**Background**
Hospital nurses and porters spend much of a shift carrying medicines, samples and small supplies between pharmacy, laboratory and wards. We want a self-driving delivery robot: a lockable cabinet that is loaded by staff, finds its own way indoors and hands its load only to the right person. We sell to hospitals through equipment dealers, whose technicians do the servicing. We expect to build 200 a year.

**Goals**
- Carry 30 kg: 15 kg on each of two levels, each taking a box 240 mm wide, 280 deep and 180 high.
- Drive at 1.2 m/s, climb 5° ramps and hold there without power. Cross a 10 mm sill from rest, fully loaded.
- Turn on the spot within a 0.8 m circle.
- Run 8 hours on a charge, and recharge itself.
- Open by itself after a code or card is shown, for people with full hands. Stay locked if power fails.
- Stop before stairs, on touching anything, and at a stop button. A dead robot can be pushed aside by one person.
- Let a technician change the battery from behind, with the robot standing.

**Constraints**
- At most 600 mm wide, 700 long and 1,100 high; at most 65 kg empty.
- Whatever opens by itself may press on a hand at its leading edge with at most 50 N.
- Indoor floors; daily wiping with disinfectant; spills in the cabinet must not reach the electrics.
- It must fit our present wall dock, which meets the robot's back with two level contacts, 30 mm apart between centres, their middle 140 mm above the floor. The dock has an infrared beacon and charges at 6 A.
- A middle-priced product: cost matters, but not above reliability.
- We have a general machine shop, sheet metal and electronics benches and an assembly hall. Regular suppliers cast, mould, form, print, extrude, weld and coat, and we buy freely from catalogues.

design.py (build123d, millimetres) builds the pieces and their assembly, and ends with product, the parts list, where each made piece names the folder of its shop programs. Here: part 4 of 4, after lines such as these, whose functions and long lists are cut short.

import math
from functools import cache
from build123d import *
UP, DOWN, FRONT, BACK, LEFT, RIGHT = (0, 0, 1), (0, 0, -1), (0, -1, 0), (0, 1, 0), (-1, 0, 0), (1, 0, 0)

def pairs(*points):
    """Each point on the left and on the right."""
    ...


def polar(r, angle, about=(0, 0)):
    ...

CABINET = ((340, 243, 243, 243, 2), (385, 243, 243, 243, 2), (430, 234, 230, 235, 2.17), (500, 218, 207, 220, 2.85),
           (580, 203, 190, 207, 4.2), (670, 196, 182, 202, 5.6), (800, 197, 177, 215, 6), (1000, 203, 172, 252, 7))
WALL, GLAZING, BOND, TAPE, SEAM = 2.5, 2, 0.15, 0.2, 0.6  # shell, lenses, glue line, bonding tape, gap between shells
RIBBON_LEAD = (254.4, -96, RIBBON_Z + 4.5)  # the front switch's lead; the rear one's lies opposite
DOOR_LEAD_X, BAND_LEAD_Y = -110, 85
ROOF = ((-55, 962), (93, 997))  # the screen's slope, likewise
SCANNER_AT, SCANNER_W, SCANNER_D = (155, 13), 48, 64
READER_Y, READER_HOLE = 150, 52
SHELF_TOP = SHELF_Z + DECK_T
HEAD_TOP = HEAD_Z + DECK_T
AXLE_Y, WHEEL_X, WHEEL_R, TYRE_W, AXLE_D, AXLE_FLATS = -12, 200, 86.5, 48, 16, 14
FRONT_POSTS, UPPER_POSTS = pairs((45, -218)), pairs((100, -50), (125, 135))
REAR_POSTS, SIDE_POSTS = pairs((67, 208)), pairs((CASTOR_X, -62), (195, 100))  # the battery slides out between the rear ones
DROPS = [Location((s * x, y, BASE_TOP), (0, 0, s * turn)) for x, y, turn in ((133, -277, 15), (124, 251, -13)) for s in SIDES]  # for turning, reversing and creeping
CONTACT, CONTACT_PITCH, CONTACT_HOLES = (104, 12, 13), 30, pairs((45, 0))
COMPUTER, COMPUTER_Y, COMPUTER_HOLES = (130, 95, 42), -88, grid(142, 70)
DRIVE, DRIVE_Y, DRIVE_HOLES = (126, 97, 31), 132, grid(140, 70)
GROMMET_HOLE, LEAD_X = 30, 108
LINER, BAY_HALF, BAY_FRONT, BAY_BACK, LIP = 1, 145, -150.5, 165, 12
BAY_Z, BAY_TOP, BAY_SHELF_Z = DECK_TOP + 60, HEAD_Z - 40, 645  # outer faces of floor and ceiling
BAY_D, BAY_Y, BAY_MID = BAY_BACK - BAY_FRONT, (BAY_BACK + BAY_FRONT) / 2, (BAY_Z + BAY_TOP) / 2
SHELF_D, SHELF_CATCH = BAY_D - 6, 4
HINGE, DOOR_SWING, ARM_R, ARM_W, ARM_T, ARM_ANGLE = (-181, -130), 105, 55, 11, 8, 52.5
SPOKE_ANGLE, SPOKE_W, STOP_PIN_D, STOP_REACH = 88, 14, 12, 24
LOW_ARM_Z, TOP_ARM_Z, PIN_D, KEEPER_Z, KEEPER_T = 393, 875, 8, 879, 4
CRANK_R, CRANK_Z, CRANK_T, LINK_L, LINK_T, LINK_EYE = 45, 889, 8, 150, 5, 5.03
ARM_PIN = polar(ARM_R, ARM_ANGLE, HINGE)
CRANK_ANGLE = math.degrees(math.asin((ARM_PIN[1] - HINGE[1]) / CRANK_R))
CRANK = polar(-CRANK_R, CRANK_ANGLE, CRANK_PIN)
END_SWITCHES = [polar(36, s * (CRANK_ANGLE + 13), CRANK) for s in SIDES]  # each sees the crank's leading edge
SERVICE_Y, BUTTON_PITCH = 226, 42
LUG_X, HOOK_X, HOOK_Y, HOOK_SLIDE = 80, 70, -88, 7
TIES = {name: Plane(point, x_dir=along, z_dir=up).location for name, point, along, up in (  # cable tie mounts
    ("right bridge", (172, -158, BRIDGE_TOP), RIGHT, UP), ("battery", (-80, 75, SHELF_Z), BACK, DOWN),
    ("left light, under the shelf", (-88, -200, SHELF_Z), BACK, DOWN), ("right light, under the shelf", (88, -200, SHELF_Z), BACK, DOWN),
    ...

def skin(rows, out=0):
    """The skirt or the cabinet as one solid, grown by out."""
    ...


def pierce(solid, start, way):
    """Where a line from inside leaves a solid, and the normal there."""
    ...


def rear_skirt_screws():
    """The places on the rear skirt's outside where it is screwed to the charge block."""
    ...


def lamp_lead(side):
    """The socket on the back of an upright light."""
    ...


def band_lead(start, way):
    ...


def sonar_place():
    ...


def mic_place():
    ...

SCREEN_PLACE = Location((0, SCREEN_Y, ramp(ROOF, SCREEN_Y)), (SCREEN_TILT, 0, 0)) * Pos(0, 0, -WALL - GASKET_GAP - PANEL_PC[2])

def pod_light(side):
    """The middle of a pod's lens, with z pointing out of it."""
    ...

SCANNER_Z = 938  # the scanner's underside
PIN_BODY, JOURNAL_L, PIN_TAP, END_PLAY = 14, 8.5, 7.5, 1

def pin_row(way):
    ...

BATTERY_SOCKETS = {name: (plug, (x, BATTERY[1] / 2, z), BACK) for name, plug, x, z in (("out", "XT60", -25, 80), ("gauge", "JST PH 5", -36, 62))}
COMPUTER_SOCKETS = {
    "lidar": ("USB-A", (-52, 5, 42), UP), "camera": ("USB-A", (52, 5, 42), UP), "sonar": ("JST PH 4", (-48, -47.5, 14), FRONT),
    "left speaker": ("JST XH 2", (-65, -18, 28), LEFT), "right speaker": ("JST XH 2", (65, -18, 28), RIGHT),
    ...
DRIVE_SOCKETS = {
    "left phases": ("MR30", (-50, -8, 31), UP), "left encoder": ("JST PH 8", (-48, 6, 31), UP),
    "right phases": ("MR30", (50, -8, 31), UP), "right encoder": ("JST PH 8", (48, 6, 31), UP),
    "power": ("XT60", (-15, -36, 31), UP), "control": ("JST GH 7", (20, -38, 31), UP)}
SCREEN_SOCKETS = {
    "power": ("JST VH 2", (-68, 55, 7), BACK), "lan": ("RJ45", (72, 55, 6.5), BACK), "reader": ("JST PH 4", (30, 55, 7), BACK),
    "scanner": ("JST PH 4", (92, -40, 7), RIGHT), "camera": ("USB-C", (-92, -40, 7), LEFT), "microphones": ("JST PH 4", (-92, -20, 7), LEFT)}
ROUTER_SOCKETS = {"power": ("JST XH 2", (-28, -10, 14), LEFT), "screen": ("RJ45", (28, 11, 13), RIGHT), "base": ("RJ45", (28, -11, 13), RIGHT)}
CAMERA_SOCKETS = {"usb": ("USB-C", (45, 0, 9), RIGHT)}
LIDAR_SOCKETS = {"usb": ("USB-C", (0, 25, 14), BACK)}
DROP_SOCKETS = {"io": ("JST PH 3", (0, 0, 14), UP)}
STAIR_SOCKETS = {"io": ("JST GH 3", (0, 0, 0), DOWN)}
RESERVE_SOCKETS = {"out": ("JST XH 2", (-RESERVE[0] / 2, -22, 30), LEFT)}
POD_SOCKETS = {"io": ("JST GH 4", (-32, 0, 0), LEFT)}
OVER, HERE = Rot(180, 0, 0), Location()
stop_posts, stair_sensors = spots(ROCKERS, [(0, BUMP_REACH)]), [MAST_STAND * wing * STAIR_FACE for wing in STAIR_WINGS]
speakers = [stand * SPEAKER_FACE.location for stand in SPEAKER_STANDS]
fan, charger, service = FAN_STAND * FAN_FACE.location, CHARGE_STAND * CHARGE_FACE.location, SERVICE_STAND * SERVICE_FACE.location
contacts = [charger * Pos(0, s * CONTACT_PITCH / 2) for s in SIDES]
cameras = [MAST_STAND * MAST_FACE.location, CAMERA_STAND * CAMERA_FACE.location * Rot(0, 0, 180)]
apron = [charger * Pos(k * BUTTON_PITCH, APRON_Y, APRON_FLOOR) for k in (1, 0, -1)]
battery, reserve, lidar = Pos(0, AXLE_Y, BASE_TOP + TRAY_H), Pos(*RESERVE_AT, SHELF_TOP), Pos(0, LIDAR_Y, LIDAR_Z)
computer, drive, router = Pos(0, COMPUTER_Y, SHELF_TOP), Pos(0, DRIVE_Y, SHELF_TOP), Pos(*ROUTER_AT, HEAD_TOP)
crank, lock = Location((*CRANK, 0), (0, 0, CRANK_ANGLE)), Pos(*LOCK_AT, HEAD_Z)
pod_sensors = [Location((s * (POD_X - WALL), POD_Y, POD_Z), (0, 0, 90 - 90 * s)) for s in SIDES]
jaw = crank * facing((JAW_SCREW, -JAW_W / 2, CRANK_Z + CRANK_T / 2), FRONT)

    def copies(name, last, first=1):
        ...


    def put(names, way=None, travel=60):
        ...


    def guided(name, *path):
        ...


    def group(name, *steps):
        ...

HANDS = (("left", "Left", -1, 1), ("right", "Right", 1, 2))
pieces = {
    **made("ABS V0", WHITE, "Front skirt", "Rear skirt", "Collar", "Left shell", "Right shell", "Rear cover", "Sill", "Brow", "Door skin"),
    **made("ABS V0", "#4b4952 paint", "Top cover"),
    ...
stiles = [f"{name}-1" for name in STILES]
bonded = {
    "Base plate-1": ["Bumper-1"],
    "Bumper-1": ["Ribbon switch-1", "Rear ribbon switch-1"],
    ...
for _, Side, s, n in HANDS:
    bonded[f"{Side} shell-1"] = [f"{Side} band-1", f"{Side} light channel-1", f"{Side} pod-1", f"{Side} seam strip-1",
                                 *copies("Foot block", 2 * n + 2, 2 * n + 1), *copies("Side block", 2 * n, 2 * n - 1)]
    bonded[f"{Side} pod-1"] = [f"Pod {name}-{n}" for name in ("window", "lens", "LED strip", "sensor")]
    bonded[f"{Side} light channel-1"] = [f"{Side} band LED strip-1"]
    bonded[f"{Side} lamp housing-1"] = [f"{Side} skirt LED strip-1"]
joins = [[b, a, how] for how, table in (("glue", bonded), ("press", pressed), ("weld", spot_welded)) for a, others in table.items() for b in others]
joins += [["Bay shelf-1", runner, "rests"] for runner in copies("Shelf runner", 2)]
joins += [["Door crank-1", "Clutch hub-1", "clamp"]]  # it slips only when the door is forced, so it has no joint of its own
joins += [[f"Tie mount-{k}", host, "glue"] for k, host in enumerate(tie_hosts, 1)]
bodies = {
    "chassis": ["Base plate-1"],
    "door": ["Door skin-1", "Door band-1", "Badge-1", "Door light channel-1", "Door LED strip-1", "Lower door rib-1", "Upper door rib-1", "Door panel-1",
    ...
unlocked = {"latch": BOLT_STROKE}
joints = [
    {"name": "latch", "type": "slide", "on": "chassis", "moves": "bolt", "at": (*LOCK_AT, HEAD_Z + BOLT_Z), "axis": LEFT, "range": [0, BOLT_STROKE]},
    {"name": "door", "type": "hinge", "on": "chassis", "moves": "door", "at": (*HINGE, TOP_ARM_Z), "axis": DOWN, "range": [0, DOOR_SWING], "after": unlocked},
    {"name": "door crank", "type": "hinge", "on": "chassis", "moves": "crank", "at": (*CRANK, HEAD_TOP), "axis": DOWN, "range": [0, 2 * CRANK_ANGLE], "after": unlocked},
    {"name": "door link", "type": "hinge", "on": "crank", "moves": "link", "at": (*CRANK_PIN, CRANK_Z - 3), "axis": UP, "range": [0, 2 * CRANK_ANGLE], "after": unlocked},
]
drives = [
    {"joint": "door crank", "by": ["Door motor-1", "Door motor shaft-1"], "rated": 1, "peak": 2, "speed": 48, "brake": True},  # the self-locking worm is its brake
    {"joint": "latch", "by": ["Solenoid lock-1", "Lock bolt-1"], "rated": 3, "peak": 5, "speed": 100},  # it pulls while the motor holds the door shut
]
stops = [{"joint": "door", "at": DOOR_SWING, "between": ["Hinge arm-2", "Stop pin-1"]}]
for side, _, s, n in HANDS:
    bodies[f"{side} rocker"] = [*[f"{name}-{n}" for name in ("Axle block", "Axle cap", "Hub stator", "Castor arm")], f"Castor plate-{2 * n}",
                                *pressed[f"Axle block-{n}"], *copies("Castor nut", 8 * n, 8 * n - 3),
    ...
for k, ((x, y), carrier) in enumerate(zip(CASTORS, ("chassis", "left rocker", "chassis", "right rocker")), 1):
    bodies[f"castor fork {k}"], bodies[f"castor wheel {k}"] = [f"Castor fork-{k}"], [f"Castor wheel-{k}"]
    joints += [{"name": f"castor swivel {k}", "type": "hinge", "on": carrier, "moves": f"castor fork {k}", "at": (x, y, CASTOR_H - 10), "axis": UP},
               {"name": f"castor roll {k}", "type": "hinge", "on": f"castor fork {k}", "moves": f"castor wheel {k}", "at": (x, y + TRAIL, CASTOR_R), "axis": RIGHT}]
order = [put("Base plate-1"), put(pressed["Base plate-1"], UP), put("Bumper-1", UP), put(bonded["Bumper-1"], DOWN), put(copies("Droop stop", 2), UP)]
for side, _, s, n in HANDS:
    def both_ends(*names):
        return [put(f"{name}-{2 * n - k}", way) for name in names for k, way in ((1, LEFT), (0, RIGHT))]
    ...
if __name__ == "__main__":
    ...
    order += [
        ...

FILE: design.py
        group("liner", put("Liner back-1"), put(copies("Liner tray", 2), FRONT), put("Threshold-1", DOWN), put("Header-1", UP),
              *[step for _, _, s, n in HANDS for step in (put(f"Liner side-{n}", (s, 0, 0)), put(f"Shelf runner-{n}", FRONT, 340))],
              put(copies("Ceiling standoff", 4), UP), *[guided(name, (0, 0, -30), (0, -300, 0)) for name in copies("Liner screw", 12, 9)],
              put(copies("Upright door seal", 2), FRONT, 120), put(copies("Cross door seal", 2), FRONT, 120), put(copies("Tie mount", 20, 19), LEFT)),
        put("@liner", UP, 520), *[guided(name, (0, 0, 30), (0, -400, 0)) for name in copies("Liner screw", 8, 5)],
        guided("Bay shelf-1", (0, 0, SHELF_CATCH + 0.5), (0, -430, 0)),
        # Door
        group("door", put("Door skin-1"), put("Door band-1", FRONT), put("Badge-1", FRONT),
              group("door light", put("Door light channel-1"), put("Door LED strip-1", FRONT)), put("@door light", BACK),
              group("lower rib", put("Lower door rib-1"), put(copies("Door panel insert", 3) + copies("Rib nut", 2), BACK)), put("@lower rib", BACK, 100),
              group("upper rib", put("Upper door rib-1"), put(copies("Rib insert", 2), UP), put(copies("Door panel insert", 6, 4) + copies("Rib nut", 4, 3), BACK)),
              put("@upper rib", BACK, 100),
              put(stiles[:2], BACK), put(stiles[2:], BACK), put("Door panel-1", BACK), put(copies("Door panel screw", 6), BACK),
              put("Hinge arm-1", DOWN), put(["Hinge bush-1", *copies("Rib screw", 2)], DOWN),
              put(["Hinge arm-2", "Latch keeper-1"], BACK), put(["Hinge bush-2", *copies("Rib screw", 4, 3), *copies("Keeper screw", 2)], UP)),
        guided("@door", (0, 0, JOURNAL_L + 0.5), (0, -200, 0)),
        # Head
        group("head", put("Head plate-1"), put(copies("Deck grommet", 4, 2) + copies("Tie mount", 18, 12), UP),
              put("Stop bar-1", DOWN), put(copies("Stop bar screw", 2), UP), put(["Upper hinge pin-1", "Stop pin-1"], DOWN), put(["Upper pin screw-1", "Stop pin screw-1"], UP),
              put(copies("End switch", 2), UP), put(copies("End switch nut", 2), UP),
              put(["Door motor-1", "Door motor shaft-1"], UP), put(copies("Door motor screw", 4), DOWN),
              group("clutch", put("Door crank-1"), put("Clutch hub-1", DOWN),
                    *[put(name, Plane(jaw).z_dir) for name in (*copies("Clutch disc spring", 2), "Clutch screw-1")]),
              put("@clutch", DOWN), put("Crank set screw-1", -Plane(crank).y_dir, 20), put("Door link-1", DOWN), put("Link screw-2", DOWN),
              put(["Solenoid lock-1", "Lock bolt-1"], DOWN), put(copies("Lock screw", 2), DOWN)),
        put("@head", UP), put(["Link screw-1", *copies("Frame screw", 8, 5), *copies("Liner screw", 16, 13)], UP), put("Hinge clip-1", LEFT, 80),
        group("head camera", put("Camera bracket-1"), put("Depth camera-2", FRONT), put(copies("Camera screw", 4, 3), -Plane(cameras[1]).z_dir)), put("@head camera", UP),
        put(copies("Board standoff", 9, 6), UP), put(["Head board-1", "Router-1"], UP), put(copies("Board screw", 9, 6) + copies("Router screw", 2), UP),
        group("service panel", put("Service panel-1"), put(["Service gasket-1", "Stop button-1", "Power button-1", "Release button-1"], BACK), put(copies("Button nut", 3), FRONT)),
        put("@service panel", UP),
        group("screen", put("Screen cradle-1"), put("Touch screen-1", UP), put(copies("Screen screw", 4), -Plane(SCREEN_PLACE).z_dir, 80), put("Screen gasket-1", UP)),
        put("@screen", UP, 80), put(copies("Head screw", 8), UP, 110),

        # Shells
        group("front skirt", put("Front skirt-1"), put(["Sensor panel-1", "Left skirt lens-1", "Right skirt lens-1"], (0, -1, 1), 200),
              put("Ultrasonic sensor-1", Plane(sonar_place()).z_dir, 120),
              *[step for side, Side, _, _ in HANDS
                for step in (group(f"{side} lamp", put(f"{Side} lamp housing-1"), put(f"{Side} skirt LED strip-1", FRONT)), put(f"@{side} lamp", BACK, 330))],
              put(["Skirt front block-1", *copies("Skirt side block", 2)], DOWN), put(copies("Skirt insert", 3), DOWN)),
        put("@front skirt", FRONT, 350), put(copies("Skirt washer", 3), DOWN), put(copies("Skirt screw", 3), DOWN, 80),
        group("rear skirt", put("Rear skirt-1"), put(["Left skirt fork-1", "Right skirt fork-1"], DOWN), put(copies("Seam tab", 2), FRONT)), put("@rear skirt", BACK, 330),
        *[put(name, Plane(place).z_dir) for n, place in enumerate(rear_skirt_screws(), 1) for name in (f"Skirt washer-{3 + n}", f"Rear skirt screw-{n}")],
        group("brow", put("Brow-1"), put("Visor-1", FRONT), put(copies("Brow block", 2), BACK)), put("@brow", UP, 120)]
    for side, Side, s, n in HANDS:
        out, inward, lens_way = (s, 0, 0), (-s, 0, 0), Plane(pod_light(s)).z_dir
        order += [
            group(f"{side} side", put(f"{Side} shell-1"), put(f"{Side} band-1", out, 80),
                  group(f"{side} light", put(f"{Side} light channel-1"), put(f"{Side} band LED strip-1", out)), put(f"@{side} light", inward),
                  group(f"{side} pod", put(f"{Side} pod-1"), put(f"Pod sensor-{n}", inward), put(f"Pod window-{n}", DOWN, 100),
                        put(f"Pod LED strip-{n}", lens_way), put(f"Pod lens-{n}", lens_way)),
                  put(f"@{side} pod", out), put(bonded[f"{Side} shell-1"][3:], inward, 90)),
            guided(f"@{side} side", (0, 0, 6), (120 * s, 0, 0))]
    order += [
        group("back", put("Rear cover-1"), put(bonded["Rear cover-1"], FRONT, 90)), guided("@back", (0, 0, 5.5), (0, 150, 0)), put(copies("Shell screw", 8), UP, 110),
        group("top", put("Top cover-1"), put("Card reader-1", UP), put(["Microphone bar-1", *copies("Cover hook", 2), *copies("Cover lug", 2)], DOWN, 110),
              put(copies("Cover insert", 2), BACK), group("scanner", put("Scanner bezel-1"), put("Code scanner-1", UP)), put("@scanner", DOWN, 110)),
        guided("@top", (0, -HOOK_SLIDE, 0), (0, 0, 120)), put(copies("Cover screw", 2), BACK)]

    # Wiring. Rails:
    #   BAT    25.6 V, 40 A, from the pack, whose protection board the main switch turns off. The contacts or the cable socket charge it with 6 A
    #          through F3 (7.5 A). Each inlet has three diodes and a bleeder of its own, which keep it dead while the other is in use
    #   DRIVE  25.6 V, 12 A, 36 A peak, from BAT through F1 (20 A) and relay K1, to the servo drive, which runs both hub motors and reads their encoders.
    #          It is precharged before K1 closes, and read back, so that a welded K1 is found
    #   BRAKE  0.4 A, through F5: it lifts both wheels' spring brakes. Q6 feeds it from DRIVE only while the drive's brake output and the stop circuit
    #          both allow; the release button feeds it from SPARE
    #   SPARE  0.4 A, through a diode from F2 and two in series from the reserve battery: with the pack dead or F2 blown, the robot still rolls while the button is held
    #   +24V   3 A, from BAT through F2 (4 A) and the power button: navigation computer and both converters
    #   AUX    1 A, from +24V through a resetting fuse on each board: lock, end switches, lights
    #   STOP   0.4 A, from +24V through one contact of the stop button to the door's bridge and the stop circuit; STOP2 comes through the other.
    #          Either contact or the computer makes the drive brake at once and opens K1 after 0.7 s; after the button
    #          the spring brakes close by then whatever the drive does. The computers stay on.
    #          The front ribbon switch or a stair sensor drops the drive's FORWARD input, the rear ribbon switch its REVERSE input: it brakes at once,
    #          and can only back away. The computer reads both, and opens K1 if the wheels run on
    #   +12V   2 A, from the converter on the power board: touch screen, router, stop circuit, through F6 the fan, and through F8 the stair sensors
    #   +5V    0.5 A, from the converter on the head board: pod sensors, and the 3.3 V of its controller
    # The navigation computer reads lidar, base camera, ultrasonic and drop sensors, dock receiver and charging voltage, and feeds the speakers;
    # by CAN it commands drive and head board, and reads the pack's charge. The door is driven until the lock's switch reports the bolt home.
    # The touch screen reads head camera, scanner, card reader and microphones, and reaches the navigation computer through the router.
    def end(copy, by, place, point, way, **more):
        frame = Plane(place)
        turned = [frame.from_local_coords(v) - frame.origin for v in (way, pin_row(way))]
        return {"on": copy, "by": by, "at": frame.from_local_coords(point), "out": turned[0], "row": turned[1], **more}

    def socket_of(copy, place, table):
        return lambda name: end(copy, table[name][0], place, *table[name][1:], keyed="label and length of lead")

    def header_of(board):
        return lambda ref, **more: {"board": board, "ref": ref, "keyed": "label and length of lead", **more}

    def mount(name, bundle=3):
        frame = Plane(TIES[name])
        return {"tie": f"Tie mount-{list(TIES).index(name) + 1}", "at": frame.from_local_coords((0, 0, 4.6 + bundle / 2)), "along": frame.x_dir}

    def tie(copy, point, along=UP, **more):
        return {"tie": copy, "at": point, "along": along, **more}

    def tape(copy, point, along, **more):
        return {"by": "tape", "on": copy, "at": point, "along": along, **more}

    def on_skin(start, way):
        return pierce(skin(CABINET, -WALL), start, way)[0] - Vector(way) * 1.3

    def on_arm(r, turn, heading):
        return tie("Hinge arm-2", (*polar(r, turn, HINGE), TOP_ARM_Z - 1.3), (*polar(1, heading), 0), after="Hinge arm-2")

    def wires(a, b, size, amps, *rows):
        """Rows: net, its pin at a, colour; at b the pins count from 1."""
        return [[net, f"{a}.{pin}", f"{b}.{k}", f"{size} {colour}", amps] for k, (net, pin, colour) in enumerate(rows, 1)]

    def lead(name, after, a, b, way, cores, cover=None, **holds):
        """A harness with two ends: loose wires, or one ready-made cable."""
        run = {"via": ["a", *way, "b"], "cover": cover} if cover else ["a", *way, "b"]
        inside = {"cables": [{**cores, "from": "a", "to": "b"}]} if isinstance(cores, dict) else {"wires": cores}
        return {"name": name, "after": after, "ends": {"a": a, "b": b}, "holds": holds, "runs": [run], **inside}

    def supply(net, size, amps):
        return wires("a", "b", size, amps, ("GND", 1, "black"), (net, 2, "red"))

    def signals(*nets, size="AWG26"):
        return wires("a", "b", size, 0.1, *zip(nets, range(1, 11), ("black", "red", "white", "green", "yellow", "blue", "grey", "orange", "violet", "brown")))

    nav, servo = socket_of("Navigation computer-1", computer, COMPUTER_SOCKETS), socket_of("Servo drive-1", drive, DRIVE_SOCKETS)
    display, network = socket_of("Touch screen-1", SCREEN_PLACE, SCREEN_SOCKETS), socket_of("Router-1", router, ROUTER_SOCKETS)
    power, head, pack = header_of("Power board-1"), header_of("Head board-1"), socket_of("Battery-1", battery, BATTERY_SOCKETS)
    drop = [socket_of(f"Drop sensor-{k}", place, DROP_SOCKETS)("io") for k, place in enumerate(DROPS, 1)]
    terminals = [end(f"Contact screw-{2 * n}", "ring M4", place, (*CONTACT_HOLES[1], -1), RIGHT, row=FRONT) for n, place in enumerate(contacts, 1)]
    CHARGE_PLUG = {"by": "Mini-Fit 2x5", "on": "Chassis post-7", "at": (*polar(14, 215, REAR_POSTS[0]), 146), "row": (*polar(1, 125), 0)}
    THROUGH_PLUG = (wires("plug", "socket", "AWG18", 6, ("GND", 3, "black"), ("CABLE", 4, "orange")) + wires("plug", "key", "AWG24", 0.01, ("KEYED", 5, "grey"), ("ON", 6, "blue"))
                    + wires("plug", "dock", "AWG24", 0.05, ("GND", 7, "black"), ("+5V", 8, "red"), ("BEACON", 9, "white")))
    IN_BASE, IN_HEAD = "Camera screw-1", "Head screw-1"
    THREADED = {"fitted_in_place": True}  # the crimped leads pass through a housing or bracket before they go into their plug
    USB, LAN = {"kind": "USB cable", "d": 3.5, "amps": 0.5}, {"kind": "Cat6 slim patch cable", "d": 3.6}
    CAN, USB_CORES = ("GND", "CANH", "CANL"), signals("GND", "VBUS", "D-", "D+", size="AWG28")
    harnesses = [
        {"name": "Battery", "after": IN_BASE,
         "ends": {"a": power("J1"), "b": pack("out"), "bus": power("J14"), "gauge": pack("gauge")},
         "holds": {"t": mount("battery", 8.6)},
         "runs": [["a", 260, (-75, 35, 275), (-108, 10, 255), (-113, 5, 200), (-98, 26, 172), "t", 190, (-78, 135, 168), (-72, 176, 147), (-46, 190, 141), "b"],
                  ["bus", 175, (-76, 22, 240), (-100, 6, 228), (-107, 8, 200), (-96, 28, 184), "t"], ["t", 175, (-72, 130, 155), (-62, 170, 128), (-44, 175, 123), "gauge"]],
         "wires": supply("BAT", "AWG12 silicone", 15)
         + wires("bus", "gauge", "AWG26", 0.1, ("GND", 1, "black"), ("CANH", 2, "white"), ("CANL", 3, "blue"), ("KEYED", 4, "grey"), ("ON", 5, "yellow"))},
        lead("Drive supply", IN_BASE, power("J3"), servo("power"), [115, (-5, 74, 285)], supply("DRIVE", "AWG12 silicone", 12)),
        lead("Computer supply", IN_BASE, power("J4"), nav("power"), [70, (-18, 0, 248), (-20, -20, 236)], supply("+24V", "AWG20", 1)),
        lead("Computer control", IN_BASE, power("J7"), nav("control"), [70, (8, -8, 246)],
             signals(*CAN, "PERMIT", "ARMED", "POWERED", "DOCKED", "PLUGGED", "AHEAD", "ASTERN"), "twisted"),
        lead("Drive control", IN_BASE, power("J6"), servo("control"), [90, (25, 75, 262)], signals(*CAN, "ENABLE", "FREE", "FORWARD", "REVERSE"), "twisted"),
        lead("Fan", IN_BASE, power("J10"), end("Fan-1", "lead", fan, (-18, 30, 7), BACK),
             [130, (42, 72, 250), (15, 115, 242), "t", 120, (8, 190, 262), (16, 208, 292)], supply("FAN", "AWG26", 0.13),
             t=tape("Servo drive-1", (5, 150, SHELF_TOP + DRIVE[2] + 1.3), BACK)),
        lead("Lidar", IN_BASE, nav("lidar"), socket_of("Lidar-1", lidar, LIDAR_SOCKETS)("usb"), [115, (-40, -95, 297), (-5, -120, 290)], USB),
        lead("Base camera", IN_BASE, nav("camera"), socket_of("Depth camera-1", cameras[0], CAMERA_SOCKETS)("usb"),
             [195, (55, -108, 295), (60, -140, 268), (72, -175, 254), (88, -203, 254)], USB),
        lead("Reserve", IN_BASE, power("J19"), socket_of("Reserve battery-1", reserve, RESERVE_SOCKETS)("out"), [75, (82, 30, 242)], supply("RESERVE", "AWG24", 0.4)),
        lead("Ultrasonic sensor", IN_BASE, nav("sonar"), end("Ultrasonic sensor-1", "JST GH 4", sonar_place(), (0, 0, -18), DOWN),
             [50, "t", 135, (-62, -215, 216), (-30, -222, 222)], signals("GND", "+5V", "TRIG", "ECHO", size="AWG28"), t=mount("by the lidar")),
        # The charger is wired on the bench, and comes off with one plug, which lies at the left rear post
        {"name": "Charger", "after": "Charge block screw-1",
         "ends": {"plug": {**CHARGE_PLUG, **THREADED, "out": DOWN, "mates": "Charge.plug", "after": IN_BASE}, "minus": terminals[0], "plus": terminals[1],
                  "socket": end("Charge socket-1", "solder", apron[2], (0, 0, -12), DOWN, pitch=7.6),
                  "key": end("Main switch-1", "solder", apron[0], (0, 0, -26), DOWN, pitch=6), "dock": end("Dock receiver-1", "lead", apron[1], (0, 0, -10), DOWN)},
         "holds": {"t": mount("charger", 4.6), "y": {"at": (-55, 193, 104), "along": (-1, -0.3, 0)}},
         "runs": [["plug", 52, (-75, 195, 108), "y"], ["y", 62, (-36, 215, 116), "t"], ["t", 85, (25, 222, 112), "socket"], ["t", 65, (10, 225, 112), "dock"],
                  ["y", 55, (-42, 208, 98), "key"], ["y", 85, (-46, 208, 118), (-72, 226, 125), "minus"], ["y", 100, (-44, 205, 130), (-72, 226, 153), "plus"]],
         "wires": [["GND", "plug.1", "minus.1", "AWG18 black", 6], ["DOCK", "plug.2", "plus.1", "AWG18 red", 6], *THROUGH_PLUG]},
        {"name": "Charge", "after": IN_BASE,
         "ends": {"plug": {**CHARGE_PLUG, "out": UP, "mates": "Charger.plug"}, "bars": power("J2"), "socket": power("J15"),
                  "key": power("J20"), "dock": nav("dock")},
         "holds": {"t": mount("left of the board", 6.5), "u": mount("left of the drive", 6.5)},
         "runs": [["plug", 105, (-90, 188, 182), (-97, 175, 200), "u", 73, "t"], ["t", 120, (-86, 35, 225), (-74, 12, 256), "bars"], ["t", 145, (-84, 38, 232), (-62, 12, 266), "socket"],
                  ["t", 75, (-84, 46, 225), (-76, 38, 240), "key"], ["t", 140, (-86, 10, 214), (-62, -18, 236), "dock"]],
         "wires": wires("plug", "bars", "AWG18", 6, ("GND", 1, "black"), ("DOCK", 2, "red")) + THROUGH_PLUG},
        {"name": "Trunk", "after": IN_HEAD,
         "ends": {"a": power("J5"), "b": head("J1"), "pc": nav("lan"), "router": network("base")},
         "holds": {**{f"t{k}": tie("Cabinet post-4", (167, 120.5, 420 + 135 * k)) for k in range(4)}, "top": mount("trunk", 6.5), "end": mount("trunk's end", 6.5)},
         "runs": [{"via": ["a", 285, (80, 52, 270), (150, 92, 290), (167, 107, 335), (167, 108, 365), "t0"], "cover": "braid"},
                  ["pc", 360, (122, -70, 238), (150, 0, 258), (165, 85, 290), (167, 99, 335), (167, 101, 365), "t0"],
                  {"via": ["t0", 136, "t1", 136, "t2", 136, "t3"], "cover": "braid"},
                  {"via": ["t3", 175, (164, 104, 900), (142, 110, 928), "top", 68, "end", 115, (-8, 132, 962), "b"], "cover": "braid"},
                  ["t3", 190, (171, 110, 900), (168, 125, 932), (145, 148, 925), "router"]],
         "wires": wires("a", "b", "AWG20", 3, ("KEY", 1, "orange"), ("+24V", 2, "red"), ("+12V", 3, "yellow"), ("GND", 4, "black"))
         + [[net, f"a.{pin}", f"b.{pin}", f"AWG22 {colour}", 0.4] for net, pin, colour in (("STOP2", 5, "brown"), ("STOP", 6, "violet"), ("RELEASE", 7, "grey"), ("SPARE", 11, "green"))],
         "cables": [{**LAN, "from": "pc", "to": "router"},
                    {"kind": "3x0.14 twisted CAN cable", "d": 3, "from": "a", "to": "b",
                     "cores": [[net, pin, pin, colour, 0.1] for net, pin, colour in (("CANH", "8", "white"), ("CANL", "9", "blue"), ("GND", "10", "black"))]}]},
        {"name": "Door drive", "after": IN_HEAD,
         "ends": {"a": head("J4"), "motor": end("Door motor-1", "solder", Pos(*CRANK, HEAD_TOP), (68.5, 0, 12.5), RIGHT, pitch=16),
                  **{name: end(f"End switch-{k}", "lead", Pos(*p), (0, 0, CRANK_Z + CRANK_T + 31), UP) for name, k, p in zip(("open", "shut"), (1, 2), END_SWITCHES)}},
         "holds": {"t": mount("door drive", 4.2)},
         "runs": [["a", 90, (-112, 115, 942), (-98, 98, 918), "t"], ["t", 85, (-72, 42, 914), "motor"],
                  ["t", 110, (-108, 50, 925), (-138, 50, 948), "shut"], ["t", 135, (-104, 45, 930), (-135, 5, 948), "open"]],
         "wires": wires("a", "motor", "AWG26", 0.3, ("M1", 1, "red"), ("M2", 2, "black"))
         + wires("a", "shut", "AWG26", 0.01, ("AUX", 3, "brown"), ("GND", 4, "blue"), ("SHUT", 5, "black"))
         + wires("a", "open", "AWG26", 0.01, ("AUX", 6, "brown"), ("GND", 7, "blue"), ("OPEN", 8, "black"))},
        {"name": "Buttons", "after": IN_HEAD,
         "ends": {"a": head("J9"), **{name.lower(): end(f"{name} button-1", "solder", service, (k * BUTTON_PITCH, 0, -28), DOWN, pitch=6 if k else 3)
                                      for name, k in (("Power", 1), ("Stop", 0), ("Release", -1))}},
         "holds": {"y": {"at": (-62, 165, 957), "along": RIGHT}},
         "runs": [["a", 42, "y"], ["y", 55, (-42, 175, 945), "power"], ["y", 90, (-10, 172, 945), "stop"], ["y", 135, (25, 168, 948), "release"]],
         "wires": wires("a", "power", "AWG20", 3, ("KEY", 1, "orange"), ("+24V", 2, "red"))
         + wires("a", "stop", "AWG22", 0.4, ("+24V", 3, "red"), ("STOP", 4, "violet"), ("+24V", 7, "red"), ("STOP2", 8, "brown"))
         + wires("a", "release", "AWG22", 0.4, ("RELEASE", 5, "grey"), ("SPARE", 6, "green"))},
        lead("Lock", IN_HEAD, head("J5"), end("Solenoid lock-1", "lead", lock, (-44, 13, -16), BACK),
             [160, (-66, 112, 940), (-62, 70, 915), (-35, 40, 910), "t", 85, "u", 130, (69, -40, 917), (70, -51, 900), (70, -70, 884)],
             wires("a", "b", "AWG24", 0.5, ("LOCK", 1, "black"), ("AUX", 2, "red"), ("GND", 3, "blue"), ("BOLTED", 4, "white")),
             t=mount("under the screen", 3.6), u=mount("beside the screen", 3.6)),
        lead("Door light", IN_HEAD, head("J6", **THREADED), end("Door LED strip-1", "lead", HERE, band_lead((DOOR_LEAD_X, 0), FRONT), BACK),
             [190, (-112, 112, 950), (-155, 100, 935), (-170, 100, 900), "rear", 140, (-160, 95, 800), "middle", 120, "front", 150, (-168, -118, 795), (*HINGE, 840),
              "spoke", 28, "heel", 40, "bow", 36, "knee", 75, (-140, -158, 874), "high", 105, "low", 85, (-118, -160, 690)],
             wires("a", "b", "AWG28 silicone", 0.12, ("LIGHT", 1, "black"), ("AUX", 2, "red")),
             rear=tie("Cabinet post-2", (-167, 123.7, 850)), middle=mount("on the liner", 2), front=mount("by the hinge", 2),
             spoke=on_arm(38, SPOKE_ANGLE, SPOKE_ANGLE), heel=on_arm(ARM_R, 68, 158), bow=on_arm(ARM_R, 28, 118), knee=on_arm(ARM_R, -8, 82),
             **{name: tape("Door skin-1", on_skin((-128, 0, z), FRONT), UP, after="@door light") for name, z in (("high", 830), ("low", 730))}),
        lead("Screen supply", IN_HEAD, head("J2"), display("power"), [95, (-78, 110, 970)], supply("+12V", "AWG20", 1)),
        lead("Router supply", IN_HEAD, head("J3"), network("power"), [75, (-8, 160, 938), (14, 153, 921)], supply("+12V", "AWG22", 0.35)),
        lead("Screen network", IN_HEAD, display("lan"), network("screen"), [185, (90, 115, 975), (140, 145, 958), (145, 170, 928)], LAN),
        lead("Head camera", IN_HEAD, display("camera"), socket_of("Depth camera-2", cameras[1], CAMERA_SOCKETS)("usb"),
             [105, (-136, -48, 940), "t", 85, (-95, -143, 920)], USB, t=mount("head camera", 3.5)),
        # The three leads of the top cover have service loops: they are plugged in while it is lifted clear
        lead("Microphones", IN_HEAD, display("microphones"), end("Microphone bar-1", "JST GH 4", mic_place(), (-58, 0, -3), LEFT),
             [230, (-122, -2, 945), (-98, 0, 932), (-76, -35, 918), (-80, -62, 915), (-100, -84, 920), (-88, -108, 932)], USB_CORES, "twisted"),
        lead("Scanner", IN_HEAD, display("scanner"), end("Code scanner-1", "JST GH 4", HERE, (*SCANNER_AT, SCANNER_Z), DOWN),
             [240, (118, -45, 938), (125, -90, 920), (155, -85, 914), (148, -35, 912), (152, 0, 912)], USB_CORES, "twisted"),
        lead("Card reader", IN_HEAD, display("reader"), end("Card reader-1", "JST GH 4", HERE, (0, READER_Y - READER_HOLE / 2, ROOF[1][1] - 10), FRONT),
             [230, (42, 95, 972), (72, 130, 955), (58, 162, 945), (34, 140, 952), (28, 108, 966), (12, 96, 982)], USB_CORES, "twisted"),
    ]
    for side, Side, s, n in HANDS:
        harnesses += [
            {"name": f"{Side} motor", "after": IN_BASE,
             "ends": {"m": end(f"Hub stator-{n}", "lead", HERE, (s * LEAD_X, AXLE_Y + 16, WHEEL_R), BACK), "p": servo(f"{side} phases"), "e": servo(f"{side} encoder"),
                      "k": power(f"J{10 + n}")},
             "holds": {"t": tie(f"Chassis post-{2 + 2 * n}", (s * 118, 125.5, 255)), "y": {"at": (s * 85, 129, 292), "along": (-s, 0, 0)}},
             "runs": [{"via": ["m", 250, (s * LEAD_X, 70, 100), (s * LEAD_X, 108, 160), (s * LEAD_X, 111, 200), "t", 55, "y"], "cover": "sleeve"},
                      ["y", 65, "p"], ["y", 75, "e"], ["y", 120, (s * 62, 105, 285), (s * 58, 72, 250), "k"]],
             "wires": wires("p", "m", "AWG18 silicone", 6, ("U", 1, "yellow"), ("V", 2, "green"), ("W", 3, "blue"))
             + [[net, f"e.{k}", f"m.{k + 3}", f"AWG28 flex {colour}", 0.05] for k, (net, colour) in enumerate(zip(
                 ("+5V", "GND", "A", "B", "HU", "HV", "HW", "NTC"), ("red", "black", "white", "grey", "yellow", "green", "blue", "brown")), 1)]
             + [["GND", "k.1", "m.12", "AWG26 flex black", 0.2], ["BRAKE", "k.2", "m.13", "AWG26 flex orange", 0.2]]},
            lead(f"{Side} drop sensor", IN_BASE, nav(f"{side} drop"), drop[n - 1],
                 [200, (s * 95, -112, 219), (s * 106, -124, 200), (s * 95, -150, 178), (s * 62, -200, 172), "t", 155, (s * 75, -236, 112), (s * 122, -268, 92)],
                 signals("GND", "+5V", "RANGE"), t=tie(f"Chassis post-{n}", (s * 54.8, FRONT_POSTS[0][1], 140))),
            lead(f"{Side} rear drop sensor", IN_BASE, nav(f"{side} rear drop"), drop[n + 1],
                 [130, (s * 64, -26, 228), (s * 82, -8, 212), "t", 73, "u", 150, (s * 104, 163, 215), (s * 108, 172, 195), (s * 110, 200, 172), (s * 80, 218, 165), "p",
                  125, (s * 84, 224, 105), (s * 112, 247, 92)],
                 signals("GND", "+5V", "RANGE", size="AWG28"), t=mount(f"{side} of the board", 2.2 if s > 0 else 6.5), u=mount(f"{side} of the drive", 2.2 if s > 0 else 6.5),
                 p=tie(f"Chassis post-{6 + n}", (*polar(9.4, 90 - 50 * s, REAR_POSTS[n - 1]), 145))),
            lead(f"{Side} stair sensor", IN_BASE, power(f"J{16 + n}"), socket_of(f"Stair sensor-{n}", stair_sensors[n - 1], STAIR_SOCKETS)("io"),
                 [150, (s * 48, -12, 260), "t", 145, (s * 36, -135, 250), (s * 46, -155, 285), (s * 56, -178, 302)], signals("GND", "SENSE", f"FLOOR{n}"),
                 t=tape("Navigation computer-1", (s * 32, -100, SHELF_TOP + COMPUTER[2] + 1.5), BACK)),
            lead(f"{Side} bumper lead", IN_BASE, power("J13" if s > 0 else "J16"),
                 end("Ribbon switch-1" if s > 0 else "Rear ribbon switch-1", "lead", HERE, pairs(RIBBON_LEAD)[n - 1], (-s, 0, 0)),
                 [115, (s * 72, -14, 232), (s * 85, -45, 211), (s * 90, -66, 208), "u", 175, (s * 102, -107, 210), (s * 110, -119, 200), (s * 125, -142, 135),
                  "t", 175, (s * 218, -138, 114), (s * 234, -100, 95), (s * 234, -97, 55)],
                 signals("GND", "NOSE" if s > 0 else "TAIL"), u=mount(f"{side} bumper", 2.4), t=mount(f"{side} bridge", 2.4)),
            lead(f"{Side} speaker", IN_BASE, nav(f"{side} speaker"), end(f"Speaker-{n}", "solder", speakers[n - 1], (0, -22, -14), FRONT, pitch=10),
                 [105, (s * 88, -118, 230), (s * 104, -158, 224)], wires("a", "b", "AWG24", 1, ("SPK-", 1, "black"), ("SPK+", 2, "red"))),
            lead(f"{Side} skirt light", IN_BASE, power(f"J{7 + n}"), end(f"{Side} skirt LED strip-1", "JST GH 2", HERE, lamp_lead(s), BACK),
                 [150, (s * 70, -16, 243), (s * 118, -32, 220), "t", 140, (s * 120, -112, 214), (s * 116, -128, 200), (s * 104, -150, 188), "u", 120, (s * 98, -218, 165), (s * 90, -222, 145), (s * 80, -226, 165)],
                 supply("AUX", "AWG26", 0.05), t=mount(f"{side} light", 2.4), u=mount(f"{side} light, under the shelf", 2.4)),
            {"name": f"{Side} side", "after": f"@{side} side",
             "ends": {"a": head(f"J{6 + n}", **THREADED), "band": end(f"{Side} band LED strip-1", "lead", HERE, band_lead((0, BAND_LEAD_Y), (s, 0, 0)), (-s, 0, 0)),
                      "lamp": end(f"Pod LED strip-{n}", "lead", pod_light(s), (0, 0, -5.5), DOWN), "eye": socket_of(f"Pod sensor-{n}", pod_sensors[n - 1], POD_SOCKETS)("io")},
             "holds": {"y": {"at": (s * 182, 90, 868), "along": (-0.3 * s, 0.4, 0.85)}, **({"t": mount("right side", 4)} if s > 0 else {}),
                       "u": tape(f"{Side} shell-1", on_skin((0, BAND_LEAD_Y, 765), (s, 0, 0)), UP, after=f"@{side} light")},
             "runs": [["a", *([175, (-35, 115, 942), (20, 94, 920), "t", 125, (140, 94, 922)] if s > 0 else [145, (-142, 140, 945), (-160, 114, 930)]), (s * 168, 103 - 5 * s, 900), "y"],
                      ["y", 110, "u", 110, (s * 174, 85, 695), "band"], ["y", 100, (s * 186, 70, 855), (s * 190, 52, 880), "lamp"], ["y", 70, (s * 186, 62, 838), "eye"]],
             "wires": wires("a", "band", "AWG26", 0.12, ("LIGHT", 1, "black"), ("AUX", 2, "red")) + wires("a", "lamp", "AWG26", 0.03, ("LIGHT", 3, "black"), ("AUX", 4, "red"))
             + wires("a", "eye", "AWG28", 0.2, ("GND", 5, "black"), ("+5V", 6, "orange"), (f"{side.upper()}_TX", 7, "white"), (f"{side.upper()}_RX", 8, "green"))}]

    product = {
        "name": "Hospital delivery robot",
        "yearly": 200,
        "pieces": pieces, "bodies": bodies, "joins": joins, "joints": joints, "stops": stops, "drives": drives, "order": order,
        "harnesses": harnesses,
        "loops": [{"between": ["link", "door"], "at": (*ARM_PIN, CRANK_Z - 3), "axis": UP}],
        "rolls": {"along": FRONT, "wheels": [["left wheel", "Tyre-1"], ["right wheel", "Tyre-2"], *[[f"castor roll {k}", f"Castor wheel-{k}"] for k in range(1, 5)]]},
        "tools": [{"on": "Liner tray-1", "at": (0, BAY_Y, BAY_Z + LINER), "payload_kg": 15}, {"on": "Bay shelf-1", "at": (0, BAY_Y, BAY_SHELF_Z + LINER), "payload_kg": 15}],
        "carries": [{"on": ["Liner tray-1"], "newtons": 150}, {"on": ["Bay shelf-1"], "newtons": 150}],
        "show": [{"light": True, "seconds": 0.2}, {"move": {"roll": 600}, "seconds": 1.4}, {"move": unlocked, "seconds": 0.2},
                 {"move": {"door crank": 2 * CRANK_ANGLE}, "seconds": 1.7}, {"move": {"door crank": 0}, "seconds": 1.5}, {"move": {"latch": 0}, "seconds": 0.2},
                 {"move": {"roll": 450, **{f"castor swivel {k}": 180 for k in range(1, 5)}}, "seconds": 0.6}, {"move": {"roll": 0}, "seconds": 0.8}],
        "spec": {"grams": 55000, "size": [None, None, 1000], "volts": 25.6, "watts": 90, "run_hours": 8},
    }
